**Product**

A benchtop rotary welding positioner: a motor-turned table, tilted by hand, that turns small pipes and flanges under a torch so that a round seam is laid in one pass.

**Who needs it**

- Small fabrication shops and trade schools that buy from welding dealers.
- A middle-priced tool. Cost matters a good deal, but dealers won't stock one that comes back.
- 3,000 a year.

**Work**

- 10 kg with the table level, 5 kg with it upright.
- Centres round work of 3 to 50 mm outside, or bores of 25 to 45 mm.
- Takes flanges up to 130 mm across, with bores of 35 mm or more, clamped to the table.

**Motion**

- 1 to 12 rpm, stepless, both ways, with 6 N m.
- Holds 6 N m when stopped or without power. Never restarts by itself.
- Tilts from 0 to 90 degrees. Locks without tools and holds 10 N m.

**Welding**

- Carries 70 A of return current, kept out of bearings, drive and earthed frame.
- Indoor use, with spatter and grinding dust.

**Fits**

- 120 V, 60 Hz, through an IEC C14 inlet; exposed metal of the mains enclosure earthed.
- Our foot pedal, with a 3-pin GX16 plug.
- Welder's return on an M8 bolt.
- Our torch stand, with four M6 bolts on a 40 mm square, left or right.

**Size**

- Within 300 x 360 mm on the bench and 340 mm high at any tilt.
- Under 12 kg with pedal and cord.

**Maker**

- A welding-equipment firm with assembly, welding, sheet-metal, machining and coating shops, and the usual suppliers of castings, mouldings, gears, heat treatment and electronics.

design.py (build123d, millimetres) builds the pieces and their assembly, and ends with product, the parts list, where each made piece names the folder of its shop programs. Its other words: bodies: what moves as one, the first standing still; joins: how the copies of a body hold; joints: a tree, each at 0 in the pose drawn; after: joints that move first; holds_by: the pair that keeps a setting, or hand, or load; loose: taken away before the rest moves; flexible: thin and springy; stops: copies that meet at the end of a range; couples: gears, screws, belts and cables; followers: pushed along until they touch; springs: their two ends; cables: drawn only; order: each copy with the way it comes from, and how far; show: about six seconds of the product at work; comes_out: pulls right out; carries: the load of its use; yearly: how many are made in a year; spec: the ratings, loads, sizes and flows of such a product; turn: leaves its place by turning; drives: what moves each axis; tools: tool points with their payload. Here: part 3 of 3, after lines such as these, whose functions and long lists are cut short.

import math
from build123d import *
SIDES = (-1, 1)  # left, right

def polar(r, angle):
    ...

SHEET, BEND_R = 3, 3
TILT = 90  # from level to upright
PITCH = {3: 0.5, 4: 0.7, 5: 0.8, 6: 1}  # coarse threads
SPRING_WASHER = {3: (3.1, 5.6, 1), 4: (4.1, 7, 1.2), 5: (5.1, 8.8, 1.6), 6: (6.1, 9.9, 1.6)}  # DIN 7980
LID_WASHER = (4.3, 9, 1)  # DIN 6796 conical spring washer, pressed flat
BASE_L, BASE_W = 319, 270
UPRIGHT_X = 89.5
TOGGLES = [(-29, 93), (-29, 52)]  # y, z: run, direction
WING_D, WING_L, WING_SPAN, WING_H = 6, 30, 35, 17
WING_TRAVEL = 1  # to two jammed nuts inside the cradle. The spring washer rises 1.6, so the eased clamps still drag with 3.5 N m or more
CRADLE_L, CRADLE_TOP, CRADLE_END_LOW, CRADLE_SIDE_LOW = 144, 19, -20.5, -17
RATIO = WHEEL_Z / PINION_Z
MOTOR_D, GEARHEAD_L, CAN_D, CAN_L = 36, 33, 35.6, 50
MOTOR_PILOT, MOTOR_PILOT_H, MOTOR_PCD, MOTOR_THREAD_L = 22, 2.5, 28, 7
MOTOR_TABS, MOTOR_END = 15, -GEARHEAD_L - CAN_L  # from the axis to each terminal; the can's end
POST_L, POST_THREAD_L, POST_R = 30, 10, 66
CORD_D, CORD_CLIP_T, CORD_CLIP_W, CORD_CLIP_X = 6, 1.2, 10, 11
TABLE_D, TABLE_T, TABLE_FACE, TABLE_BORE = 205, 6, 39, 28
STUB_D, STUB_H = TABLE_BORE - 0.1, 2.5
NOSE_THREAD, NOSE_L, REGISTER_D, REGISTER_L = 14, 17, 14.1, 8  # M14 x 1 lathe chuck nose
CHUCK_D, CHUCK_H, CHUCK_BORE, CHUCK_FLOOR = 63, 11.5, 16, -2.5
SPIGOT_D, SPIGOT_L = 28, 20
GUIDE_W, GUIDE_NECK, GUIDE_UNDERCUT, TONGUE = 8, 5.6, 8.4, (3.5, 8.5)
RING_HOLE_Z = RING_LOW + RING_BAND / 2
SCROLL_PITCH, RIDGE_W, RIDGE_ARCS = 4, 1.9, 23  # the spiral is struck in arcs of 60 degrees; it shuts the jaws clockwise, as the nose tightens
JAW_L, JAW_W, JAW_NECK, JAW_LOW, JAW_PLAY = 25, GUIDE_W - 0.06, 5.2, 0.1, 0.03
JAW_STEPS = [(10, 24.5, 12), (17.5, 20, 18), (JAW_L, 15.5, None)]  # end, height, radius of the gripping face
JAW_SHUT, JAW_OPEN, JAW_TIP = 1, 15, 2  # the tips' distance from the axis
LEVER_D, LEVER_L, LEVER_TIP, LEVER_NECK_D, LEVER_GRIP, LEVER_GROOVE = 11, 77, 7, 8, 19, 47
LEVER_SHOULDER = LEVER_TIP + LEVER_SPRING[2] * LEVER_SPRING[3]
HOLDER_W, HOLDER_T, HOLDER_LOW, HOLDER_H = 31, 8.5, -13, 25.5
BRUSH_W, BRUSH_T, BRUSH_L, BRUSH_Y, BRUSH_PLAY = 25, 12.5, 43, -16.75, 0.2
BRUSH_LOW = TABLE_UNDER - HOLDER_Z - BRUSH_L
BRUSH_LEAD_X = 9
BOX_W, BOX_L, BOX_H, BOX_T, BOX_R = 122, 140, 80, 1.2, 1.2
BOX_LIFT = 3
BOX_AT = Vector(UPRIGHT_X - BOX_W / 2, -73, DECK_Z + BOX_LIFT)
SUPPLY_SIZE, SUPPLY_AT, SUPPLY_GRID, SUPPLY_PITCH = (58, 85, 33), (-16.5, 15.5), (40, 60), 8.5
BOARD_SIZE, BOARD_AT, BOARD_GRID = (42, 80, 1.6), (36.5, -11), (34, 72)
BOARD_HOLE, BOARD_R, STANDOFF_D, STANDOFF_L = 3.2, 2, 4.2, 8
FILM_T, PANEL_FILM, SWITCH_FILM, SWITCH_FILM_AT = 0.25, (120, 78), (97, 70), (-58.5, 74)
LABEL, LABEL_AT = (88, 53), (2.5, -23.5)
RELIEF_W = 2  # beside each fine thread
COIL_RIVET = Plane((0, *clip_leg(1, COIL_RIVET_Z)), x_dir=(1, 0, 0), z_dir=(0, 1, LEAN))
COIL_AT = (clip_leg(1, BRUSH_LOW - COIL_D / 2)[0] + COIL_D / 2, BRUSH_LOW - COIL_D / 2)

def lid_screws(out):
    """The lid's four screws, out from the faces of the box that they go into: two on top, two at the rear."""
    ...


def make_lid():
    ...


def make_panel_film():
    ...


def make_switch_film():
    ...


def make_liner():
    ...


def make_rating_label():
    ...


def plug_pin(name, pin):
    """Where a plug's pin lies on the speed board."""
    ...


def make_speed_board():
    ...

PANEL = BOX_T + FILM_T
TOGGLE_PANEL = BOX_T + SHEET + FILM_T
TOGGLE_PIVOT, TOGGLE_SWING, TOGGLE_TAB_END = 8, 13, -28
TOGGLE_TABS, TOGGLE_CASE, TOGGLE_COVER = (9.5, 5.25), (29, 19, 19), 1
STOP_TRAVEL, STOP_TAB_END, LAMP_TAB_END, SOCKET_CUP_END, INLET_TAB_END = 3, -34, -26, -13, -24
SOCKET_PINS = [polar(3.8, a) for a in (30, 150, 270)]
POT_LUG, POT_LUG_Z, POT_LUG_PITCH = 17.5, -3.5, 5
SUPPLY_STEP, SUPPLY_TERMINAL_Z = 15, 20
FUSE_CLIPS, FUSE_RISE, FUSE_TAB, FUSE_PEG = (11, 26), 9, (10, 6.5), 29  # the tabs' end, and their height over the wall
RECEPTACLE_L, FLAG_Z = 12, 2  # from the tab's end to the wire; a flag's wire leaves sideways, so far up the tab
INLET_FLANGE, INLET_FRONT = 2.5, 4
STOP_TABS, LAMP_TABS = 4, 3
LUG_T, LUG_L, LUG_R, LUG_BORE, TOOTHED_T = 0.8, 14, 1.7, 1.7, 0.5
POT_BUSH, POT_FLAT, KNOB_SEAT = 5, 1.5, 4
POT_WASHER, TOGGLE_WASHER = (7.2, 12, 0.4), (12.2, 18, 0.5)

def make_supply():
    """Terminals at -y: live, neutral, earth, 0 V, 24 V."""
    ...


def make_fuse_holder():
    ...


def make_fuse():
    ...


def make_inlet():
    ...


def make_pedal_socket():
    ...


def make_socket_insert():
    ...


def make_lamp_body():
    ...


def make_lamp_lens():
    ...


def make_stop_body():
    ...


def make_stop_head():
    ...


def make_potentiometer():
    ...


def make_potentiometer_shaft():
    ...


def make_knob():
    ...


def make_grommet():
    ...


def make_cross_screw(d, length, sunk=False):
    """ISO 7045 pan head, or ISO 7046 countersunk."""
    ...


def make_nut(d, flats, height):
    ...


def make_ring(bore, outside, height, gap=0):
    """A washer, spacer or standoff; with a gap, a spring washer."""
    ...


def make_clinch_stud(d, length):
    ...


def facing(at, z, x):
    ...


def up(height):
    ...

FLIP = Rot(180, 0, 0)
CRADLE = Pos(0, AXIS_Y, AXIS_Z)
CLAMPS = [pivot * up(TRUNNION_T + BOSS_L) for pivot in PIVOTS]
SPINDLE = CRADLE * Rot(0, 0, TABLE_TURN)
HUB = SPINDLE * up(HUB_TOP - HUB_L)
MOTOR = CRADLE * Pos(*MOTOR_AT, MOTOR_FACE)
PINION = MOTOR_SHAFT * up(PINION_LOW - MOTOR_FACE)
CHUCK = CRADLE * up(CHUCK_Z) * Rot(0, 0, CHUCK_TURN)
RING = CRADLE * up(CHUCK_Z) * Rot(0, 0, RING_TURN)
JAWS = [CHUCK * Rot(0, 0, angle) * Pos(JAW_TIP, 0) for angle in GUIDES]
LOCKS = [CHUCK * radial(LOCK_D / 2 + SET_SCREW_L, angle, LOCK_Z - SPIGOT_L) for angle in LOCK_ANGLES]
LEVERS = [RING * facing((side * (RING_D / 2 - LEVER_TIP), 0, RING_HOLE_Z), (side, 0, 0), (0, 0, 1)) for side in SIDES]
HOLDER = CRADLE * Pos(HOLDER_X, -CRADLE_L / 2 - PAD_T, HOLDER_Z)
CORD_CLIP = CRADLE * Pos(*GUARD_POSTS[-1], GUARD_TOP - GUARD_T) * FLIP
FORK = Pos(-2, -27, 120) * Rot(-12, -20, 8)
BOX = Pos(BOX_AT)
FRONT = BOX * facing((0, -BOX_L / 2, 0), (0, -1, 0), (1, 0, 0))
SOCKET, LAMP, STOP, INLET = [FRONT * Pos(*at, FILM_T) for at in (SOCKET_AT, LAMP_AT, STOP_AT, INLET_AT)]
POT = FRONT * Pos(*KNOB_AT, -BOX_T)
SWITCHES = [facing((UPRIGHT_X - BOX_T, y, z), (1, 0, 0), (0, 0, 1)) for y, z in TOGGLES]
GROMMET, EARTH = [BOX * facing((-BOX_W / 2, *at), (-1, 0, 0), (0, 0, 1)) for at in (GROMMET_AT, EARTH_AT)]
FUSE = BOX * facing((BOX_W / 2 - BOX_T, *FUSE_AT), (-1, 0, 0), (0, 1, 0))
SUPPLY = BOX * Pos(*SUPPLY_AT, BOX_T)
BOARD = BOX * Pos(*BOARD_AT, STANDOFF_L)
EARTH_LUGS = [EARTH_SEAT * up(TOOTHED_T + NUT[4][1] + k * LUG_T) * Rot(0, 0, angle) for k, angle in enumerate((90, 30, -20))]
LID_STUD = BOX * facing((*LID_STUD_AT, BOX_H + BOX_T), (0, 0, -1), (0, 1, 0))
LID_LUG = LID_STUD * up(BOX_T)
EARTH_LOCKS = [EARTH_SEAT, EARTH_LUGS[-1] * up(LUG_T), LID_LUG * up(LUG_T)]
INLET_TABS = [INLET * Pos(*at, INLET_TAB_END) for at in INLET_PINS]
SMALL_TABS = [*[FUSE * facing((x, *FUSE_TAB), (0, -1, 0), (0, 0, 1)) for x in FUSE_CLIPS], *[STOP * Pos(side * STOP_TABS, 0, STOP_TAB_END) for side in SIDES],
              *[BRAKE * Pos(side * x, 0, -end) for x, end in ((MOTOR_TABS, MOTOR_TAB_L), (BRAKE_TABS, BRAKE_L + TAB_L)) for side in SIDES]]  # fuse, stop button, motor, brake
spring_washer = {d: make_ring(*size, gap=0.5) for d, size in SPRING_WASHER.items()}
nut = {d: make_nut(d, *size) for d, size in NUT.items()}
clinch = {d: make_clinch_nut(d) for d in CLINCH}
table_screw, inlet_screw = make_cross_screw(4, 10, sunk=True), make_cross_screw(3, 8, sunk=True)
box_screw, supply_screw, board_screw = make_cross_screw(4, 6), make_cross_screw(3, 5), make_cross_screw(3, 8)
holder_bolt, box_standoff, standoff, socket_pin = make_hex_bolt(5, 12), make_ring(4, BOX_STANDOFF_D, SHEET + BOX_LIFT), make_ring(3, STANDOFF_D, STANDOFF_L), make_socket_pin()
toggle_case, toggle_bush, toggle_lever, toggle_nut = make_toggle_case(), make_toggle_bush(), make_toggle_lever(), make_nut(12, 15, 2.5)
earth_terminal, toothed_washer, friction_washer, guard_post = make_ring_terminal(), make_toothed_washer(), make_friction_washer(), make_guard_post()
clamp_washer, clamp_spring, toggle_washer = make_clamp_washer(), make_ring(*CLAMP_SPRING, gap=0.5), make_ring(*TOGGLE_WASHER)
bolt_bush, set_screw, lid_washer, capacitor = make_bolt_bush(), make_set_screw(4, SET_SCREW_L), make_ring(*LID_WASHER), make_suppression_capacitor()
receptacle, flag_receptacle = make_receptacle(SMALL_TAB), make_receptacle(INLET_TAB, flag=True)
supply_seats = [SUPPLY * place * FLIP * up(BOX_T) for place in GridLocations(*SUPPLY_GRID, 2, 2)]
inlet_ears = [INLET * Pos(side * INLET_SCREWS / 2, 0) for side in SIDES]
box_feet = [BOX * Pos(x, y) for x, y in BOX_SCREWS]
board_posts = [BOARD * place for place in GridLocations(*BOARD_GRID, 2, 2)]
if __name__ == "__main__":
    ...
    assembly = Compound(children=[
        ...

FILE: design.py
        *[place * up(-SHEET - BOX_LIFT) * box_standoff for place in box_feet],  # Box standoff
        *[place * up(BOX_T) * box_screw for place in box_feet],  # Box screw
        BOX * facing((BOX_T - BOX_W / 2, 0, 0), (1, 0, 0), (0, 1, 0)) * make_liner(),  # Liner-1
        BOX * make_lid(),  # Lid-1
        *[BOX * place * FLIP * clinch[4] for place in lid_screws(-BOX_T)],  # Lid nut
        *[BOX * place * lid_washer for place in lid_screws(BOX_T)],  # Lid washer
        *[BOX * place * box_screw for place in lid_screws(BOX_T + LID_WASHER[2])],  # Lid screw
        FRONT * make_panel_film(),  # Panel film-1
        facing((UPRIGHT_X + SHEET, *SWITCH_FILM_AT), (1, 0, 0), (0, 1, 0)) * make_switch_film(),  # Switch film-1
        BOX * Pos(*LABEL_AT, BOX_H + BOX_T) * make_rating_label(),  # Rating label-1
        INLET * make_inlet(),  # Mains inlet-1
        *[place * up(INLET_FLANGE) * inlet_screw for place in inlet_ears],  # Inlet screw
        *[place * FLIP * up(PANEL) * nut[3] for place in inlet_ears],  # Inlet nut
        SOCKET * make_pedal_socket(),  # Pedal socket-1
        SOCKET * make_socket_insert(),  # Socket insert-1
        *[SOCKET * Pos(*at) * socket_pin for at in SOCKET_PINS],  # Socket pin
        SOCKET * FLIP * up(PANEL) * make_nut(16, 19, 2.5),  # Socket nut-1
        LAMP * make_lamp_body(),  # Lamp-1
        LAMP * make_lamp_lens(),  # Lamp lens-1
        LAMP * FLIP * up(PANEL) * make_nut(12, 15, 2.5),  # Lamp nut-1
        STOP * make_stop_body(),  # Stop button-1
        STOP * make_stop_head(),  # Stop button head-1
        STOP * FLIP * up(PANEL) * make_nut(16, 19, 4),  # Stop button nut-1
        POT * make_potentiometer(),  # Potentiometer-1
        POT * make_potentiometer_shaft(),  # Potentiometer shaft-1
        POT * up(PANEL) * make_ring(*POT_WASHER),  # Potentiometer washer-1
        POT * up(PANEL + POT_WASHER[2]) * make_nut(7, 10, 2),  # Potentiometer nut-1
        POT * up(KNOB_SEAT) * make_knob(),  # Speed knob-1
        *[place * toggle_case for place in SWITCHES],  # Toggle switch
        *[place * toggle_bush for place in SWITCHES],  # Toggle bush
        *[place * up(TOGGLE_PIVOT) * Rot(0, -TOGGLE_SWING, 0) * toggle_lever for place in SWITCHES],  # Toggle lever
        *[place * up(TOGGLE_PANEL) * toggle_washer for place in SWITCHES],  # Toggle washer
        *[place * up(TOGGLE_PANEL + TOGGLE_WASHER[2]) * toggle_nut for place in SWITCHES],  # Toggle nut
        GROMMET * make_grommet(),  # Grommet-1
        EARTH * make_cross_screw(4, 12),  # Earth screw-1
        LID_STUD * make_clinch_stud(4, 10),  # Lid stud-1
        *[place * toothed_washer for place in EARTH_LOCKS],  # Earth washer
        *[place * up(TOOTHED_T) * nut[4] for place in EARTH_LOCKS],  # Earth nut
        *[place * earth_terminal for place in (*EARTH_LUGS, LID_LUG)],  # Earth terminal
        *[place * flag_receptacle for place in INLET_TABS],  # Flag receptacle
        *[place * receptacle for place in SMALL_TABS],  # Receptacle
        FUSE * make_fuse_holder(),  # Fuse holder-1
        FUSE * Pos(sum(FUSE_CLIPS) / 2, 0, FUSE_RISE) * Rot(0, 90, 0) * make_fuse(),  # Fuse-1
        FUSE * FLIP * up(BOX_T) * board_screw,  # Fuse holder screw-1
        FUSE * up(3) * nut[3],  # Fuse holder nut-1
        SUPPLY * make_supply(),  # Power supply-1
        *[place * spring_washer[3] for place in supply_seats],  # Supply spring washer
        *[place * up(SPRING_WASHER[3][2]) * supply_screw for place in supply_seats],  # Supply screw
        BOARD * make_speed_board(),  # Speed board-1
        *[place * up(-STANDOFF_L) * standoff for place in board_posts],  # Standoff
        *[place * up(BOARD_SIZE[2]) * board_screw for place in board_posts],  # Board screw
    ])


def spot(place, *at):
    return [round(v, 2) for v in (place * Pos(*at)).position]


def way(place, *direction):
    return [round(v, 4) for v in (place * Pos(*direction)).position - place.position]


def copies(name, count):
    return [f"{name}-{k + 1}" for k in range(count)]


def made(folder, material, finish, *threads):
    return {"folder": folder, "material": material, "finish": finish, **({"threads": list(threads)} if threads else {})}


def unit(name, material, finish, grams, *threads, **more):
    return {"bought": name, "material": material, "finish": finish, "grams": grams, **({"threads": list(threads)} if threads else {}), **more}


def thread(male, d, pitch, z0, z1, x=0, y=0):
    return {"male": male, "d": d, "pitch": pitch, "from": [x, y, z0], "to": [x, y, z1]}


def terminal(place, at, outward, body="frame"):
    return [body, spot(place, *at), way(place, *outward)]


def cable(d, colour, start, *via, to):
    """From one terminal to another, through points in the control box, or through further terminals."""
    stations = [start, *[v if isinstance(v, list) else ["frame", spot(BOX, *v)] for v in via], [*to[:2], [-v for v in to[2]]]]
    points = [Vector(s[1]) for s in stations]
    heading = lambda k: [round(v, 3) for v in ((points[k + 1] - points[k]).normalized() + (points[k] - points[k - 1]).normalized()).normalized()]
    return {"d": d, "finish": colour, "through": [s if len(s) == 3 else [*s, heading(k)] for k, s in enumerate(stations)]}


def plug(name, pin):
    return terminal(BOARD, (*plug_pin(name, pin), BOARD_SIZE[2]), Z)


def toggle_tab(switch, row, pole):
    return terminal(SWITCHES[switch], (row * TOGGLE_TABS[0], pole * TOGGLE_TABS[1], TOGGLE_TAB_END), -Z)


def put(names, come_from, travel, **more):
    return {"put": [names] if isinstance(names, str) else names, "from": list(come_from), "travel": travel, **more}


BLUE, BLACKENED = "#1f9be0 paint", "blackened steel"
GEAR_MOTOR = "planetary gear motor 36 mm, 24 V DC 20 W, 56 rpm, 2 N m, shaft in ball bearings for 120 N, with power-off holding brake 0.03 N m, 24 V 2 W"
GX16 = "GX16 pedal socket, front flange, 3 pins, 125 V 7 A"
PILOT_LAMP = "pilot lamp 12 mm with black bezel, red LED, 24 V 10 mA"
STOP_BUTTON = "emergency stop button 16 mm, 24 mm head, twist release, 1 NC, 250 V 3 A"
SPEED_POT = "rotary potentiometer 16 mm, 10k linear, D shaft, M7"
TOGGLE = "bat toggle switch, M12 bush with keyway, DPDT on-on, 250 V 10 A"
M12_NUT = "hex lock nut M12x1, 15 across flats, 2.5 high"
X, Y, Z = Vector(1, 0, 0), Vector(0, 1, 0), Vector(0, 0, 1)
CENTRE = spot(CRADLE, 0, 0, 0)
JAW_NAMES = ["First jaw-1", "Second jaw-1", "Third jaw-1"]
JAW_RATIO = SCROLL_PITCH / 360
OUTWARD = {"left": -X, "right": X}
LOOSE = 360 * WING_TRAVEL / PITCH[WING_D]  # one turn eases a clamp
NEUTRAL_IN, LIVE_IN, EARTH_IN = [terminal(place, (0, RECEPTACLE_L, FLAG_Z), Y) for place in INLET_TABS]
FUSE_IN, FUSE_OUT, STOP_OUT_TAB, STOP_IN_TAB = [terminal(place, (0, 0, -RECEPTACLE_L), -Z) for place in SMALL_TABS[:4]]
MOTOR_IN, BRAKE_IN = [{side: terminal(place, (0, 0, -RECEPTACLE_L), -Z, "cradle") for side, place in zip(SIDES, SMALL_TABS[k:])} for k in (4, 6)]
TAB_OWNERS = ["Fuse holder-1", "Stop button-1", "Motor-1", "Motor brake-1"]
LIVE, NEUTRAL, SUPPLY_EARTH, MINUS, PLUS = [terminal(SUPPLY, (k * SUPPLY_PITCH, (SUPPLY_STEP - SUPPLY_SIZE[1]) / 2, SUPPLY_TERMINAL_Z + 3), Z) for k in range(-2, 3)]
STUD = [terminal(place, (LUG_L, 0, LUG_R), X) for place in (*EARTH_LUGS, LID_LUG)]
SHEATH_IN, SHEATH_Y, SHEATH_END = -14, MOTOR_D / 2 + CORD_D, MOTOR_END - 8  # where the motor cord's sheath ends, in the box and behind the motor
CORD_LOOP = [((-49, -36, 59), (0, 1, -0.4)), ((-48, 33, 56), Y), ((-67, 53, 62), (-1, 0, 0.4)), ((-85, 32, 71), (0, -1, 0.1)), ((-73, -20, 76), (0, -0.9, 1))]  # points and headings, behind the left upright
MAINS_WIRE, WIRE, SIGNAL_WIRE = 2.4, 1.6, 1.3  # over the insulation of 0.75, 0.35 and 0.2 mm2
RED, BLACK, EARTH_GREEN = "red plastic", "black plastic", "green plastic"
PAST_LEVER = [-13 * X, 2.5 * Z, -20 * X]  # a toggle's lever leans down


def inside(names, *moves):
    """The way out of the open control box: these moves, then up."""
    return {"put": [names] if isinstance(names, str) else names, "path": [*moves, BOX_H * Z]}


def side_steps(k, side):
    """Stop bar and boss go on their upright; the screws of the left one are 1 to 3, of the right one 4 to 6."""
    three = lambda name: copies(name, 6)[3 * k:3 * k + 3]
    return {"group": f"{side} side", "steps": [
        {"put": [f"{side.capitalize()} upright-1"]}, *[put(f"{name}-{k + 1}", -OUTWARD[side], 15) for name in ("Stop bar", "Pivot boss")],
        *[put(three(name), OUTWARD[side], 15) for name in ("Boss washer", "Boss spring washer", "Boss screw")],
        *([put("Switch film-1", X, 30)] if k else [])]}


product = {
    "name": "Rotary welding positioner 10 kg",
    "yearly": 3000,
    "pieces": {
        "Base": made("base", "mild steel S235", BLUE),
        "Left upright": made("left_upright", "mild steel S235", BLUE),
        "Right upright": made("right_upright", "mild steel S235", BLUE),
        "Cradle": made("cradle", "mild steel S235", BLUE),
        "Control box": made("control_box", "steel DC01", BLUE),
        "Lid": made("lid", "steel DC01", BLUE),
        "Pivot boss": made("pivot_boss", "free-cutting steel 11SMnPb30", BLACKENED),
        "Trunnion": made("trunnion", "structural steel S355", BLACKENED),
        "Friction washer": made("friction_washer", "phenolic laminate", "black plastic"),
        "Gear guard": made("gear_guard", "steel DC01", BLUE),
        "Motor bracket": made("motor_bracket", "mild steel S235", "zinc steel"),
        "Bearing housing": made("bearing_housing", "free-cutting steel 11SMnPb30", BLACKENED),

        "Bearing spacer": made("bearing_spacer", "mild steel S235", BLACKENED),
        "Spindle": made("spindle", "steel C45", BLACKENED),
        "Wheel": made("wheel", "steel C45", BLACKENED),
        "Pinion": made("pinion", "steel C45", BLACKENED),
        "Table": made("table", "mild steel S235", BLACKENED),
        "Chuck stub": made("chuck_stub", "steel C45", BLACKENED, thread(True, NOSE_THREAD, 1, STUB_H + REGISTER_L + RELIEF_W, STUB_H + NOSE_L)),
        "Chuck body": made("chuck_body", "steel C45", "bright steel", thread(False, NOSE_THREAD, 1, REGISTER_L - SPIGOT_L, CHUCK_FLOOR)),
        "Scroll ring": made("scroll_ring", "alloy steel 42CrMo4", BLACKENED),
        "First jaw": made("first_jaw", "steel C45", "steel"),
        "Second jaw": made("second_jaw", "steel C45", "steel"),
        "Third jaw": made("third_jaw", "steel C45", "steel"),
        "Lever": made("lever", "alloy steel 42CrMo4", BLACKENED),
        "Brush holder": made("brush_holder", "aluminium A380", "aluminium"),
        "Spring clip": {**made("spring_clip", "stainless spring steel 301", "stainless steel"), "flexible": True},
        "Panel film": made("panel_film", "PC V0", "#e2ecf8 plastic"),  # flame-retardant, since it lies under the inlet and the stop button
        "Switch film": made("switch_film", "PET", "#e2ecf8 plastic"),
        "Rating label": made("rating_label", "PET", "black plastic"),
        "Speed board": made("speed_board", "FR4", "green plastic"),
        "Mesh cover": made("mesh_cover", "steel DC01", BLACKENED),
        "Bearing sleeve": made("bearing_sleeve", "phenolic laminate", "black plastic"),
        "Wheel bush": made("wheel_bush", "phenolic laminate", "black plastic"),
        "Holder pad": made("holder_pad", "PET", "clear"),
        "Liner": made("liner", "PET", "black plastic"),
        "Wheel hub": made("wheel_hub", "steel C45", BLACKENED),
        "Stop bar": made("stop_bar", "mild steel S235", BLUE),
        "Clamp washer": made("clamp_washer", "mild steel S235", "zinc steel"),
        "Gearhead": unit(GEAR_MOTOR, "steel", "steel", 180, *[thread(False, 3, PITCH[3], 0, -MOTOR_THREAD_L, *polar(MOTOR_PCD / 2, 45 + 90 * k)) for k in range(4)]),
        "Motor": unit(GEAR_MOTOR, "zinc steel", "zinc steel", 200),
        "Motor brake": unit(GEAR_MOTOR, "steel", BLACKENED, 40),
        "Motor shaft": unit(GEAR_MOTOR, "steel C45", "steel", 11),
        "Suppression capacitor": unit("ceramic suppression capacitor 2.2 nF 250 V, radial leads 2.5 apart", "ceramic, with tinned copper leads", "blue plastic", 0.1),
        "Cord clip": unit("nylon P-clip 6 mm, 10 wide, M4, black", "pa6", "black plastic", 0.65),
        "Cord clip washer": {"bought": "ISO7089 M4"},
        "Cord clip screw": {"bought": "ISO7380 M4x12", "finish": BLACKENED},
        "Guard post": unit("hexagon standoff M4 x 30, female-female, 7 across flats, brass", "brass", "brass", 9.2,
                           thread(False, 4, PITCH[4], 0, POST_THREAD_L), thread(False, 4, PITCH[4], POST_L, POST_L - POST_THREAD_L)),
        "Post screw": {"bought": "ISO7380 M4x8", "finish": BLACKENED},
        "Guard screw": {"bought": "ISO7380 M4x8", "finish": BLACKENED},
        "Bearing outer ring": {"bought": "BEARING 6002"},
        "Bearing inner ring": {"bought": "BEARING 6002"},
        "Key": unit("parallel key DIN6885 A 5 x 5 x 12, steel C45", "steel C45", "bright steel", 2.1),
        "Bush key": unit("parallel key DIN6885 A 4 x 4 x 8, steel C45", "steel C45", "bright steel", 0.9),
        "Circlip": unit("shaft circlip DIN 471 28 x 1.5, groove 26.6 x 1.6", "spring steel", "blackened spring steel", 2.8),
        "Brush": unit("copper-graphite earthing brush 25 x 12.5, with two leads, 80 A", "copper graphite", "copper", 65),
        "Fork terminal": unit("crimp fork terminal M8, 10 mm2, on the brush leads", "copper, tinned", "tin", 3),
        "Brush spring": unit("constant force spring 10 x 0.15, coil 12, 6.9 N", "stainless spring steel 301", "stainless steel", 2, flexible=True),
        "Spring rivet": {"bought": "RIVET 2x0.65"},
        "Lever spring": unit("compression spring, wire 0.7, bore 6.1 +0/-0.1, 15.6 long, 7 coils with closed and ground ends, 1.5 N/mm", "spring steel", "blackened spring steel", 0.5, flexible=True),
        "Wing screw": unit("wing screw M6 x 30, 35 across the wings, zinc steel", "steel", "zinc steel", 18, thread(True, WING_D, PITCH[WING_D], -WING_L, 0)),
        "Jam nut": {"bought": "ISO4035 M6"},
        "Clamp spring washer": unit("spring lock washer M6, DIN 127 B, 6.1 x 11.8 x 1.6", "spring steel", BLACKENED, 1),
        "Foot screw": {"bought": "ISO4762 M6x16", "finish": BLACKENED},
        "Foot spring washer": unit("spring lock washer M6, DIN 7980, square section, 6.1 x 9.9 x 1.6", "spring steel", BLACKENED, 0.6),
        "Foot washer": {"bought": "ISO7089 M6", "finish": "zinc steel"},
        "Foot nut": {"bought": "CLINCH M6"},
        "Boss screw": {"bought": "ISO4762 M4x10", "finish": BLACKENED},
        "Boss spring washer": unit("spring lock washer M4, DIN 7980, square section, 4.1 x 7 x 1.2", "spring steel", BLACKENED, 0.2),
        "Boss washer": {"bought": "ISO7089 M4", "finish": "zinc steel"},
        "Housing screw": {"bought": "ISO7380 M5x10", "finish": BLACKENED},
        "Housing spring washer": unit("spring lock washer M5, DIN 7980, square section, 5.1 x 8.8 x 1.6", "spring steel", BLACKENED, 0.5),
        "Spindle washer": unit("heavy washer DIN 7349 M10, 10.5 x 25 x 4", "steel", "zinc steel", 12.7),
        "Spindle nut": {"bought": "ISO10511 M10x1"},
        "Bracket screw": {"bought": "ISO7380 M4x12", "finish": BLACKENED},
        "Bracket nut": {"bought": "CLINCH M4"},
        "Bracket washer": {"bought": "ISO7089 M4"},
        "Motor screw": {"bought": "ISO7380 M3x8"},
        "Set screw": {"bought": "ISO4026 M4x6"},
        "Chuck screw": {"bought": "ISO4026 M4x6", "finish": BLACKENED},
        "Table screw": unit("countersunk screw ISO 7046 M4 x 10, cross recess", "steel", "zinc steel", 1.3, thread(True, 4, PITCH[4], -2.7, -10)),
        "Holder bolt": {"bought": "ISO4017 M5x12"},
        "Holder washer": {"bought": "ISO7089 M5"},
        "Holder nut": {"bought": "ISO4035 M5"},
        "Bolt bush": unit("insulating shoulder bush M5, shank 7 x 3, flange 11 x 1.2, glass-filled nylon", "PA6-GF30", "black plastic", 0.2),
        "Box standoff": {"bought": "STANDOFF M4x6"},
        "Box screw": {"bought": "ISO7045 M4x6"},
        "Lid washer": unit("conical spring lock washer M4, DIN 6796, 4.3 x 9 x 1", "stainless spring steel 301", "stainless steel", 0.4),
        "Lid nut": {"bought": "CLINCH M4"},
        "Lid screw": {"bought": "ISO7045 M4x6", "finish": "nickel"},
        "Mains inlet": unit("mains inlet IEC 60320 C14, flanged, 250 V 10 A", "pa6", "black plastic", 12),
        "Inlet screw": unit("countersunk screw ISO 7046 M3 x 8, cross recess", "steel", "nickel", 0.5, thread(True, 3, PITCH[3], -1.65, -8)),
        "Inlet nut": {"bought": "ISO4032 M3"},
        "Pedal socket": unit(GX16, "zinc alloy, nickel plated", "nickel", 9.6, thread(True, 16, 1, 0, -8.5)),
        "Socket insert": unit(GX16, "phenolic", "black plastic", 1.5),
        "Socket pin": unit(GX16, "brass, silver plated", "nickel", 0.5),
        "Socket nut": unit("hex lock nut M16x1, 19 across flats, 2.5 high", "brass, nickel plated", "nickel", 2, thread(False, 16, 1, 0, 2.5)),
        "Lamp": unit(PILOT_LAMP, "pa6", "black plastic", 4, thread(True, 12, 1, 0, -12)),
        "Lamp lens": unit(PILOT_LAMP, "pc", "red plastic", 0.5),
        "Lamp nut": unit(M12_NUT, "brass, nickel plated", "nickel", 1.7, thread(False, 12, 1, 0, 2.5)),
        "Stop button": unit(STOP_BUTTON, "pa6", "black plastic", 10, thread(True, 16, 1, 0, -10)),
        "Stop button head": unit(STOP_BUTTON, "pa6", "red plastic", 5),
        "Stop button nut": unit("nylon lock nut M16x1, 19 across flats, 4 high", "pa6", "black plastic", 1, thread(False, 16, 1, 0, 4)),
        "Potentiometer": unit(SPEED_POT, "zinc steel", "zinc steel", 6.5, thread(True, 7, 0.75, 1, POT_BUSH)),
        "Potentiometer shaft": unit(SPEED_POT, "aluminium", "aluminium", 1.6),
        "Potentiometer washer": unit("panel washer M7, 7.2 x 12 x 0.4", "steel", "nickel", 0.2),
        "Potentiometer nut": unit("hex lock nut M7x0.75, 10 across flats, 2 high", "nickel brass", "nickel", 0.8, thread(False, 7, 0.75, 0, 2)),
        "Speed knob": unit("push-on knob for shaft 6 mm D, 12.5 x 14, skirt 14.5, black", "abs", "black plastic", 2),
        "Toggle switch": unit(TOGGLE, "thermoset plastic", "black plastic", 16),
        "Toggle bush": unit(TOGGLE, "brass", "nickel", 7, thread(True, 12, 1, 0.5, 11.2)),
        "Toggle lever": unit(TOGGLE, "brass", "chrome", 5.5),
        "Toggle washer": unit("panel washer M12, 12.2 x 18 x 0.5", "steel", "nickel", 0.5),
        "Toggle nut": unit(M12_NUT, "brass", "nickel", 1.7, thread(False, 12, 1, 0, 2.5)),
        "Grommet": unit("snap-in strain relief grommet for a 6 mm cord, hole 11.1 x 10", "pa6", "black plastic", 0.8),
        "Earth screw": {"bought": "ISO7045 M4x12", "finish": "nickel"},
        "Lid stud": {"bought": "STUD M4x10"},
        "Earth washer": unit("serrated toothed lock washer DIN 6798 A 4.3", "spring steel", "zinc steel", 0.1),
        "Earth nut": {"bought": "ISO4032 M4"},
        "Earth terminal": unit("crimp ring terminal M4, 0.5-1.5 mm2", "copper, tinned", "tin", 0.7),
        "Receptacle": unit("crimp terminal, fully insulated push-on receptacle 2.8 x 0.5, 0.3-1 mm2", "brass, tinned, in a nylon sleeve", "black plastic", 0.6),
        "Flag receptacle": unit("crimp terminal, fully insulated flag receptacle 4.8 x 0.8, 0.5-1.5 mm2", "brass, tinned, in a nylon sleeve", "red plastic", 1),
        "Fuse holder": unit("chassis fuse holder 5 x 20, with locating peg and 2.8 tabs, 250 V 6.3 A", "pa6", "black plastic", 3),
        "Fuse": unit("glass fuse 5 x 20, T1A 250 V", "glass", "nickel", 1),
        "Fuse holder screw": {"bought": "ISO7045 M3x8", "finish": "nickel"},
        "Fuse holder nut": {"bought": "ISO4032 M3"},
        "Power supply": unit("enclosed power supply 85-264 V AC to 24 V 36 W, 1.5 A, 85 x 58 x 33", "aluminium", "aluminium", 170,
                             *[thread(False, 3, PITCH[3], 0, 4, sx * SUPPLY_GRID[0] / 2, sy * SUPPLY_GRID[1] / 2) for sx in SIDES for sy in SIDES]),
        "Supply screw": {"bought": "ISO7045 M3x5"},
        "Supply spring washer": unit("spring lock washer M3, DIN 7980, square section, 3.1 x 5.6 x 1", "spring steel", BLACKENED, 0.1),
        "Standoff": {"bought": "STANDOFF M3x8"},
        "Board screw": {"bought": "ISO7045 M3x8", "finish": "nickel"},
    },
    "bodies": {
        "frame": ["Base-1"],
        "cradle": ["Cradle-1", *copies("Trunnion", 2), *copies("Friction washer", 2), *copies("Clamp washer", 2), *copies("Clamp spring washer", 2),
                   "Bearing housing-1", "Bearing sleeve-1", *copies("Housing spring washer", 4), *copies("Housing screw", 4), *copies("Bearing outer ring", 2),
                   "Motor bracket-1", *copies("Bracket washer", 2), *copies("Bracket screw", 2), *copies("Bracket nut", 2), "Gearhead-1", "Motor-1", "Motor brake-1", *copies("Receptacle", 8)[4:], *copies("Motor screw", 4),
                   *copies("Suppression capacitor", 2), "Mesh cover-1", "Gear guard-1", *copies("Guard post", 3), *copies("Post screw", 3), *copies("Guard screw", 2), "Cord clip-1", "Cord clip washer-1", "Cord clip screw-1",
                   "Brush holder-1", "Holder pad-1", *copies("Bolt bush", 2), *copies("Holder bolt", 2), *copies("Holder washer", 2), *copies("Holder nut", 2),
                   "Spring clip-1", "Brush spring-1", "Spring rivet-1",
                   "Fork terminal-1"],  # it hangs free on the brush's leads until the welder's return is bolted to it
        "brush": ["Brush-1"],
        "left wing": ["Wing screw-1", "Jam nut-1", "Jam nut-2"],
        "right wing": ["Wing screw-2", "Jam nut-3", "Jam nut-4"],
        "table": ["Spindle-1", *copies("Bearing inner ring", 2), "Bearing spacer-1", "Key-1", "Wheel hub-1", "Wheel bush-1", "Bush key-1", "Wheel-1", "Spindle washer-1", "Spindle nut-1",
                  "Table-1", *copies("Table screw", 3), "Chuck stub-1", "Chuck body-1", *copies("Chuck screw", 2), "Circlip-1"],
        "pinion": ["Motor shaft-1", "Pinion-1", "Set screw-1"],
        "scroll": ["Scroll ring-1"],
        **{f"lever {k + 1}": [f"Lever-{k + 1}", f"Lever spring-{k + 1}"] for k in range(2)},
        **{f"jaw {k + 1}": [name] for k, name in enumerate(JAW_NAMES)},
        "knob": ["Potentiometer shaft-1", "Speed knob-1"],
        "stop head": ["Stop button head-1"],
        "run lever": ["Toggle lever-1"],
        "direction lever": ["Toggle lever-2"],
    },
    "joins": [
        *[[name, "Base-1", "press"] for name in copies("Foot nut", 4) + copies("Box standoff", 4)],
        *[[name, "Control box-1", "press"] for name in copies("Lid nut", 4) + copies("Standoff", 4)],
        *[[name, "Cradle-1", "weld"] for name in copies("Trunnion", 2)],  # three MIG stitches round the tail, inside the cradle
        *[[f"Stop bar-{k + 1}", f"{side.capitalize()} upright-1", "weld"] for k, side in enumerate(OUTWARD)],  # a fillet along both long sides, in a jig on the pivot's hole
        *[[f"Friction washer-{k}", f"Trunnion-{k}", "press"] for k in (1, 2)],
        ["Bearing sleeve-1", "Bearing housing-1", "glue"],
        ["Wheel bush-1", "Wheel hub-1", "press"],
        ["Wheel-1", "Wheel bush-1", "press"],
        *[[name, "Motor bracket-1", "press"] for name in copies("Bracket nut", 2)],
        *[[name, "Motor-1", "solder"] for name in copies("Suppression capacitor", 2)],  # one lead to a brush's terminal, the other to the can
        ["Lid stud-1", "Lid-1", "press"],
        ["Chuck stub-1", "Table-1", "press"],
        *[[name, TAB_OWNERS[k // 2], "press"] for k, name in enumerate(copies("Receptacle", 8))],
        *[[name, "Mains inlet-1", "press"] for name in copies("Flag receptacle", 3)],
        *[[name, "Spindle-1", "press"] for name in copies("Bearing inner ring", 2)],
        ["Circlip-1", "Chuck body-1", "snap"],
        ["Spring clip-1", "Brush holder-1", "snap"],
        ["Grommet-1", "Control box-1", "snap"],
        ["Fuse-1", "Fuse holder-1", "snap"],
        ["Speed knob-1", "Potentiometer shaft-1", "press"],
        *[[f"Lever spring-{k}", f"Lever-{k}", "press"] for k in (1, 2)],
        ["Panel film-1", "Control box-1", "glue"],
        ["Switch film-1", "Right upright-1", "glue"],
        ["Rating label-1", "Lid-1", "glue"],
        ["Liner-1", "Control box-1", "glue"],
        ["Holder pad-1", "Cradle-1", "glue"],
    ],
    "joints": [
        {"name": "tilt", "type": "hinge", "on": "frame", "moves": "cradle", "at": CENTRE, "axis": -X, "range": [0, TILT],
         "after": {"left clamp": LOOSE, "right clamp": LOOSE}, "holds_by": ["Friction washer-1", "Pivot boss-1"]},  # set by hand; the right clamp holds as much again
        *[{"name": f"{side} clamp", "type": "screw", "on": "cradle", "moves": f"{side} wing", "at": spot(place, 0, 0, 0), "axis": OUTWARD[side],
           "pitch": PITCH[WING_D], "range": [0, LOOSE]} for side, place in zip(OUTWARD, CLAMPS)],
        {"name": "turn", "type": "hinge", "on": "cradle", "moves": "table", "at": spot(CRADLE, 0, 0, TABLE_FACE), "axis": Z},
        {"name": "motor", "type": "hinge", "on": "cradle", "moves": "pinion", "at": spot(MOTOR, 0, 0, 0), "axis": Z},
        {"name": "brush", "type": "slide", "on": "cradle", "moves": "brush", "at": spot(HOLDER, 0, BRUSH_Y, HOLDER_H / 2), "axis": Z, "range": [-BRUSH_L, 0],
         "comes_out": True},  # once the clip is unlatched; the spring feeds it up by 15 as it wears
        {"name": "scroll", "type": "hinge", "on": "table", "moves": "scroll", "at": spot(RING, 0, 0, RING_HOLE_Z), "axis": Z,
         "range": [(JAW_SHUT - JAW_TIP) / JAW_RATIO, (JAW_OPEN - JAW_TIP) / JAW_RATIO]},  # no stop at the open end: turned on, it winds the jaws out
        *[{"name": f"jaw {k + 1}", "type": "slide", "on": "table", "moves": f"jaw {k + 1}", "at": spot(place, JAW_L / 2, 0, sum(TONGUE) / 2), "axis": way(place, 1, 0, 0),
           "range": [JAW_SHUT - JAW_TIP, JAW_OPEN - JAW_TIP], "comes_out": True} for k, place in enumerate(JAWS)],
        *[{"name": f"lever {k + 1}", "type": "slide", "on": "scroll", "moves": f"lever {k + 1}", "at": spot(place, 0, 0, 0), "axis": way(place, 0, 0, 1),
           "range": [0, LEVER_TIP + 1], "loose": True} for k, place in enumerate(LEVERS)],
        {"name": "speed", "type": "hinge", "on": "frame", "moves": "knob", "at": spot(POT, 0, 0, 0), "axis": Y, "range": [-150, 150], "holds_by": ["Potentiometer shaft-1", "Potentiometer-1"]},
        {"name": "stop", "type": "slide", "on": "frame", "moves": "stop head", "at": spot(STOP, 0, 0, 0), "axis": Y, "range": [0, STOP_TRAVEL], "holds_by": ["Stop button head-1", "Stop button-1"]},
        *[{"name": name, "type": "hinge", "on": "frame", "moves": f"{name} lever", "at": spot(place, 0, 0, TOGGLE_PIVOT), "axis": -Y, "range": [0, 2 * TOGGLE_SWING],
           "holds_by": [f"Toggle lever-{k + 1}", f"Toggle bush-{k + 1}"]} for k, (name, place) in enumerate(zip(("run", "direction"), SWITCHES))],
    ],
    "stops": [*[{"joint": "tilt", "at": angle, "between": ["Cradle-1", "Stop bar-1"]} for angle in (0, TILT)],
              *[{"joint": f"{side} clamp", "at": LOOSE, "between": [f"Jam nut-{2 * k + 1}", f"Trunnion-{k + 1}"]} for k, side in enumerate(OUTWARD)],
              {"joint": "scroll", "at": (JAW_SHUT - JAW_TIP) / JAW_RATIO, "between": JAW_NAMES[:2]}],
    "followers": [{"joint": "brush", "between": ["Brush-1", "Table-1"], "toward": 1}],
    "springs": [{"copy": "Brush spring-1", "from": ["cradle", spot(HOLDER * COIL_RIVET.location, 0, 0, 0)], "to": ["brush", spot(HOLDER, 0, COIL_AT[0], BRUSH_LOW)]},
                *[{"copy": f"Lever spring-{k + 1}", "from": [f"lever {k + 1}", spot(place, 0, 0, LEVER_SHOULDER)], "to": ["scroll", spot(place, 0, 0, LEVER_TIP)]} for k, place in enumerate(LEVERS)]],
    "couples": [
        {"follows": "motor", "drive": "turn", "ratio": -RATIO, "between": ["Pinion-1", "Wheel-1"]},
        *[{"follows": f"jaw {k + 1}", "drive": "scroll", "ratio": JAW_RATIO, "between": [name, "Scroll ring-1"]} for k, name in enumerate(JAW_NAMES)],
    ],
    # Through 4.6 to 1 at 95%, 12 rpm. Rated: 1.4 of the gearhead's 2 N m, for the 120 N that its shaft bears sideways in running; peak: 1.8 N m, at the driver's 0.78 A.
    # At rest and without power the gear motor's brake is shut: its 0.03 N m, through 89 to 1 and 4.6 to 1, hold 12 N m on the table.
    "drives": [{"joint": "turn", "by": ["Gearhead-1", "Motor shaft-1"], "rated": 6, "peak": 8, "speed": 72, "brake": True}],
    "tools": [{"on": "Chuck body-1", "at": spot(CHUCK, 0, 0, JAW_STEPS[0][1]), "payload_kg": 10}],  # with the table level; 5 with it upright
    "carries": [{"on": ["Table-1"], "newtons": 100}],
    # Rails: 120 V 60 Hz, 0.5 A at the inlet; 24 V, 1.5 A from the power supply; 5 V, 4 mA from the speed board's controller.
    # Stop button: its closed contact lies in the live core, after the T1A fuse, and cuts the supply. The board's relay then drops, shorts the motor and lets the brake shut;
    # it pulls in again only with the run switch at off and the pedal up, so the table never starts by itself.
    # Motor, 24 V, 0.6 A at the rated load and 0.78 A at the driver's limit: the board's bridge and relay, plug "direction" to the switch and back, plug "motor", the four-core cord.
    # Suppression: 2.2 nF between each brush and the can, and a ferrite choke in each core at the plug "motor".
    # Brake, 24 V, 83 mA: the relay and a transistor lift it while the pedal or the run switch is closed; plug "brake", the same cord.
    # Inputs: potentiometer on plug "speed", pedal socket on "pedal", run switch on "run". Lamp: plug "lamp".
    # Earth: from the inlet to the box's own screw, and from there to the power supply and the lid's stud; their seats are bare of paint.
    # Also masked before coating: inside the box, the seats of the pedal socket's nut, the toggles and the floor screws; on the uprights, those of the washers at feet and pivot bosses.
    # There is no encoder or fan. The welding current goes from the table through the brush and its two leads to the fork terminal, all insulated from the frame.
    "cables": [
        cable(MAINS_WIRE, BLACK, LIVE_IN, (-13, -47, 45), (12, -46, 41), (43, -48, 35), to=FUSE_IN),
        cable(MAINS_WIRE, BLACK, FUSE_OUT, (51, -24, 36), (45, -14, 45), (36, -13, 55), to=STOP_IN_TAB),
        cable(MAINS_WIRE, BLACK, STOP_OUT_TAB, (13, -14, 56), (-8, -16, 52), (-28, -19, 43), to=LIVE),
        cable(MAINS_WIRE, "white plastic", NEUTRAL_IN, (-35, -39, 44), (-28, -26, 40), to=NEUTRAL),
        cable(MAINS_WIRE, EARTH_GREEN, EARTH_IN, (-32, -49, 44), (-43, -46, 49), (-53, -32, 38), (-53, 0, 14), (-54, 26, 8), to=STUD[0]),
        cable(MAINS_WIRE, EARTH_GREEN, STUD[1], (-52, 34, 25), (-51, 2, 29), (-47, -9, 40), (-25, -13, 41), to=SUPPLY_EARTH),
        cable(MAINS_WIRE, EARTH_GREEN, STUD[2], (-52, 61, 44), (-36, 58, 60), (0, 52, 66), (4, 34, 70), (-16, 30, 74), to=STUD[3]),  # slack to lay the lid aside
        cable(WIRE, RED, PLUS, (10, -16, 35), (42, 8, 32), to=plug("supply", 1)),
        cable(WIRE, BLACK, MINUS, (2, -15, 39), (41, 13, 35), to=plug("supply", 2)),
        *[cable(WIRE, colour, plug("direction", pin), (x, 20, z), (x, 33, z - 2), to=toggle_tab(1, row, pole))
          for colour, pin, row, pole, x, z in ((BLACK, 1, 0, 1, 16, 33), (RED, 2, 0, -1, 18.5, 31), (RED, 3, 1, -1, 21, 35), (BLACK, 4, 1, 1, 23.5, 33))],
        *[cable(WIRE, colour, toggle_tab(1, -1, pole), (x, TOGGLES[1][0] - BOX_AT.Y, TOGGLES[1][1] - BOX_AT.Z), to=toggle_tab(1, 1, -pole)) for colour, pole, x in ((BLACK, 1, 22), (RED, -1, 25))],
        *[cable(WIRE, colour, plug("motor", pin), (26, 23 + 2 * side, 37), (-5, 19 + 2 * side, 41), to=terminal(GROMMET, (-1, side, SHEATH_IN), -Z)) for colour, pin, side in ((RED, 1, -1), (BLACK, 3, 1))],
        *[cable(WIRE, "white plastic", plug("brake", pin), (38, 23 + 2 * side, 41), (-5, 19 + 2 * side, 44), to=terminal(GROMMET, (1, side, SHEATH_IN), -Z)) for pin, side in ((1, -1), (2, 1))],
        cable(CORD_D, "black rubber", terminal(GROMMET, (0, 0, SHEATH_IN), Z), terminal(GROMMET, (0, 0, 2), Z), *[terminal(Location(), *station) for station in CORD_LOOP],
              terminal(CRADLE, (-57, 56, -25), (1.8, -0.8, 1), "cradle"), *[terminal(CORD_CLIP, (CORD_CLIP_X, side * CORD_CLIP_W / 2, CORD_D / 2 + CORD_CLIP_T), Y, "cradle") for side in SIDES],
              terminal(MOTOR, (18, 26, -GEARHEAD_L), (-0.9, -0.5, -1), "cradle"), to=terminal(MOTOR, (0, SHEATH_Y, SHEATH_END), Z, "cradle")),
        *[cable(WIRE, BLACK, terminal(MOTOR, (side, SHEATH_Y + y, SHEATH_END), -Z, "cradle"), terminal(MOTOR, (side * x, 10, SHEATH_END - drop), (side * x / 20, -1, 0), "cradle"), to=tabs[side])
          for tabs, x, y, drop in ((MOTOR_IN, 10, -1, 19), (BRAKE_IN, 3, 1, 32)) for side in SIDES],
        *[cable(SIGNAL_WIRE, colour, terminal(POT, (-POT_LUG, k * POT_LUG_PITCH, POT_LUG_Z), -X), (8, -57, 25 + 4 * k), (18, -48, 27 + 3 * k), (35, -43 - 2.5 * k, 29 + k), to=plug("speed", 2 - k))  # clockwise is faster
          for colour, k in (("orange plastic", -1), ("yellow plastic", 0), ("blue plastic", 1))],
        *[cable(SIGNAL_WIRE, "blue plastic", terminal(SOCKET, (*SOCKET_PINS[k], SOCKET_CUP_END), -Z), (-26 - 4 * k, -30, 64), (2, -8 + 2.5 * k, 64), (30, -6 + 2.5 * k, 44), (46, -24 + 2.5 * k, 30),
                to=plug("pedal", pin)) for k, pin in enumerate((1, 4))],
        *[cable(SIGNAL_WIRE, colour, terminal(LAMP, (-side * LAMP_TABS, 0, LAMP_TAB_END), -Z), (2 - 2 * side, -33 + side, 54), (20, -34 + 1.5 * side, 42), (45, -36 + 1.2 * side, 29), to=plug("lamp", pin))
          for colour, side, pin in ((RED, -1, 1), (BLACK, 1, 2))],
        *[cable(WIRE, "yellow plastic", toggle_tab(0, row, 1), (22, 29, 57 + 8 * row), (32, 10 - 2 * row, 50 + 4 * row), (50, -10 + 2.5 * row, 32), to=plug("run", row + 2)) for row in (-1, 0, 1)],
        *[cable(6, "black fabric", terminal(HOLDER, (side * BRUSH_LEAD_X, BRUSH_Y, BRUSH_LOW), -Z, "brush"), terminal(CRADLE, (3 + 5 * side, -66, -51), (0, 0.85, -0.5), "cradle"),
                to=terminal(FORK, (side * 2.5, -12, 2.5), -Y, "cradle")) for side in SIDES],
    ],
    # Medium threadlocker goes on the set screws, the jam nuts and the screws of table, housing, motor, bracket and guard; the holder's nuts take 1.2 N m.
    # Gears and scroll are greased. The journals get a dry film, so that no grease reaches the friction washers.
    "order": [
        {"group": "weldment", "steps": [{"put": ["Cradle-1"]}, put("Trunnion-1", -X, 15), put("Trunnion-2", X, 15), put("Friction washer-1", -X, 15), put("Friction washer-2", X, 15)]},
        {"group": "housing", "steps": [{"put": ["Bearing housing-1"]}, put("Bearing sleeve-1", Z, 30)]},
        {"group": "wheel", "steps": [{"put": ["Wheel hub-1"]}, put("Wheel bush-1", Z, 15), put("Bush key-1", way(HUB, 1, 0, 0), 8), put("Wheel-1", Z, 15)]},
        {"group": "spindle", "steps": [{"put": ["Spindle-1"]}, put(["Bearing outer ring-2", "Bearing inner ring-2"], -Z, 62)]},
        {"group": "bracket", "steps": [{"put": ["Motor bracket-1"]}, put(copies("Bracket nut", 2), -Z, 8)]},
        {"group": "gear motor", "steps": [
            {"put": ["Gearhead-1", "Motor-1", "Motor brake-1", "Motor shaft-1"]}, put(copies("Suppression capacitor", 2), -Z, 25), put("@bracket", Z, 30), put(copies("Motor screw", 4), Z, 15),
            put("Pinion-1", Z, 25), put("Set screw-1", way(PINION, 1, 0, 0), 7)]},
        {"group": "table", "steps": [{"put": ["Table-1"]}, put("Chuck stub-1", -Z, 30)]},
        {"group": "chuck", "steps": [
            {"put": ["Chuck body-1"]}, put("Scroll ring-1", -Z, 24), put("Circlip-1", -Z, 12), *[put(name, way(place, 1, 0, 0), 32) for name, place in zip(JAW_NAMES, JAWS)]]},
        *[{"group": f"lever {k + 1}", "steps": [{"put": [f"Lever-{k + 1}"]}, put(f"Lever spring-{k + 1}", way(place, 0, 0, -1), 15)]} for k, place in enumerate(LEVERS)],
        {"group": "clip", "steps": [{"put": ["Spring clip-1"]}, put("Brush spring-1", Y, 10), put("Spring rivet-1", Y, 5)]},
        {"group": "head", "steps": [
            {"put": ["@weldment"]}, put("Holder pad-1", -Y, 10), put(copies("Bolt bush", 2), Y, 10), put(copies("Holder bolt", 2), -Y, 15), put("Brush holder-1", -Z, 50),
            put(copies("Holder washer", 2), Y, 12), put(copies("Holder nut", 2), Y, 12),
            put("@housing", -Z, 50), put(copies("Housing spring washer", 4), Z, 12), put(copies("Housing screw", 4), Z, 14), put("@spindle", Z, 62), put("Bearing spacer-1", -Z, 55),
            put(["Bearing outer ring-1", "Bearing inner ring-1"], -Z, 45), put("Mesh cover-1", -Z, 45), put("Key-1", way(SPINDLE, 1, 0, 0), 8), put("@wheel", -Z, 30),
            put("Spindle washer-1", -Z, 20), put("Spindle nut-1", -Z, 16), {"put": ["@gear motor"], "path": [-11.5 * Z, -3.5 * Y, -35 * Z]}, put(copies("Bracket washer", 2), Z, 10), put(copies("Bracket screw", 2), Z, 14),
            put(copies("Guard post", 3), -Z, 40), put(copies("Post screw", 3), Z, 12)]},
        {"group": "lid", "steps": [{"put": ["Lid-1"]}, put("Lid stud-1", Z, 12), *[put(name, -Z, 12) for name in ("Earth terminal-4", "Earth washer-3", "Earth nut-3")]]},
        *[side_steps(k, side) for k, side in enumerate(OUTWARD)],
        {"group": "controls", "steps": [  # the toggles' nuts hold the open box to the right upright
            {"put": ["Control box-1"]}, put(copies("Standoff", 4), -Z, 12),
            inside(["Lid nut-1", "Lid nut-2"], -8 * Z, 20 * Y), inside(["Lid nut-3", "Lid nut-4"], -8 * Y), put("Panel film-1", -Y, 10), inside("Liner-1", 20 * X), put("Grommet-1", -X, 12),
            put("Earth screw-1", -X, 15), *[inside(name, 14 * X) for name in ("Earth washer-1", "Earth nut-1", *copies("Earth terminal", 3), "Earth washer-2", "Earth nut-2")],
            inside(["Potentiometer-1", "Potentiometer shaft-1"], 32 * Y), put("Potentiometer washer-1", -Y, 20), put("Potentiometer nut-1", -Y, 20), put("Speed knob-1", -Y, 18),
            put("Speed board-1", Z, BOX_H), put(copies("Board screw", 4), Z, BOX_H),
            put("Fuse holder screw-1", X, 12), inside("Fuse holder-1", -12 * X, 12 * Y), inside("Fuse holder nut-1", -14 * X, 12 * Y), inside("Fuse-1", -10 * X),
            inside(copies("Receptacle", 2), -7 * Z, -15 * X, 10 * Y),
            put("Mains inlet-1", -Y, 30), put(copies("Inlet screw", 2), -Y, 12), inside(copies("Inlet nut", 2), 26 * Y), inside(copies("Flag receptacle", 3), 8 * Y),
            put(["Pedal socket-1", "Socket insert-1", *copies("Socket pin", 3)], -Y, 20), inside("Socket nut-1", 18 * Y),
            put(["Lamp-1", "Lamp lens-1"], -Y, 30), inside("Lamp nut-1", 28 * Y),
            put(["Stop button-1", "Stop button head-1"], -Y, 40), inside("Stop button nut-1", 36 * Y), inside(copies("Receptacle", 4)[2:], 8 * Y),
            put("@right side", X, 20), *[inside([f"Toggle switch-{k}", f"Toggle bush-{k}", f"Toggle lever-{k}"], *PAST_LEVER) for k in (2, 1)],
            *[{"put": copies(name, 2), "path": [9 * X, -2 * Z, 20 * X]} for name in ("Toggle washer", "Toggle nut")],
            put("Power supply-1", Z, BOX_H), put(copies("Supply spring washer", 4), -Z, 8), put(copies("Supply screw", 4), -Z, 8)]},
        {"put": ["Base-1"]}, put(copies("Foot nut", 4), -Z, 8), put(copies("Box standoff", 4), -Z, 10),
        put("@controls", Z, 20), put(copies("Box screw", 4), Z, BOX_H), *[put(copies(name, 4)[2:], Z, 20) for name in ("Foot washer", "Foot spring washer", "Foot screw")],

        put("@head", -X, 20), put(copies("Receptacle", 8)[4:], -Z, 10),
        put("@left side", -X, 30), *[put(copies(name, 4)[:2], Z, 20) for name in ("Foot washer", "Foot spring washer", "Foot screw")],
        *[put(f"{name}-{k + 1}", OUTWARD[side], WING_L + 5) for k, side in enumerate(OUTWARD) for name in ("Clamp washer", "Clamp spring washer", "Wing screw")],
        *[{"put": [f"Jam nut-{2 * k + n}"], "path": [-8 * OUTWARD[side], -30 * Z]} for k, side in enumerate(OUTWARD) for n in (1, 2)],  # from below, while the cradle is open
        {"put": ["Gear guard-1"], "path": [X, -20 * Z, CRADLE_L * Y]}, {"put": copies("Guard screw", 2), "path": [-15 * Z, CRADLE_L * Y]},
        *[put(f"{name}-1", -Z, 15) for name in ("Cord clip", "Cord clip washer", "Cord clip screw")],
        put("@lid", Y, BOX_L),  # once the board is trimmed on the running motor
        *[put(copies(name, 4)[k:k + 2], side, 10) for name in ("Lid washer", "Lid screw") for k, side in ((0, Z), (2, Y))], put("Rating label-1", Z, 10),
        put("@table", Z, 20), put(copies("Table screw", 3), Z, 14), put("@chuck", Z, 20),
        *[put(f"Chuck screw-{k + 1}", way(place, 0, 0, 1), 10) for k, place in enumerate(LOCKS)],
        *[put(f"@lever {k + 1}", way(place, 0, 0, 1), 12) for k, place in enumerate(LEVERS)],
        put("Brush-1", -Z, 45), put("@clip", -Z, 25),
        put("Fork terminal-1", Y, 40),  # it comes crimped on the brush's leads
    ],
    "show": [
        {"move": {"scroll": 720}, "seconds": 1.2},
        {"move": {"left clamp": LOOSE, "right clamp": LOOSE}, "seconds": 0.4},
        {"move": {"tilt": TILT}, "seconds": 1.3},
        {"move": {"left clamp": 0, "right clamp": 0}, "seconds": 0.4},
        {"move": {"speed": 120, "run": 2 * TOGGLE_SWING}, "seconds": 0.4},
        {"move": {"turn": 360}, "seconds": 5, "steady": True},
    ],
    "spec": {
        "size": [BASE_W, BASE_L, 282], "grams": 10600, "volts": 120, "watts": 20,  # the mass includes pedal and mains cord, which are left out
        "loads": [{"joint": "turn", "newton_metres": 6}, {"joint": "tilt", "newton_metres": 10},
                  {"on": "Chuck body-1", "newtons": 50, "way": Y, "at": spot(CHUCK, 0, 0, JAW_STEPS[0][1])}],
    },
}
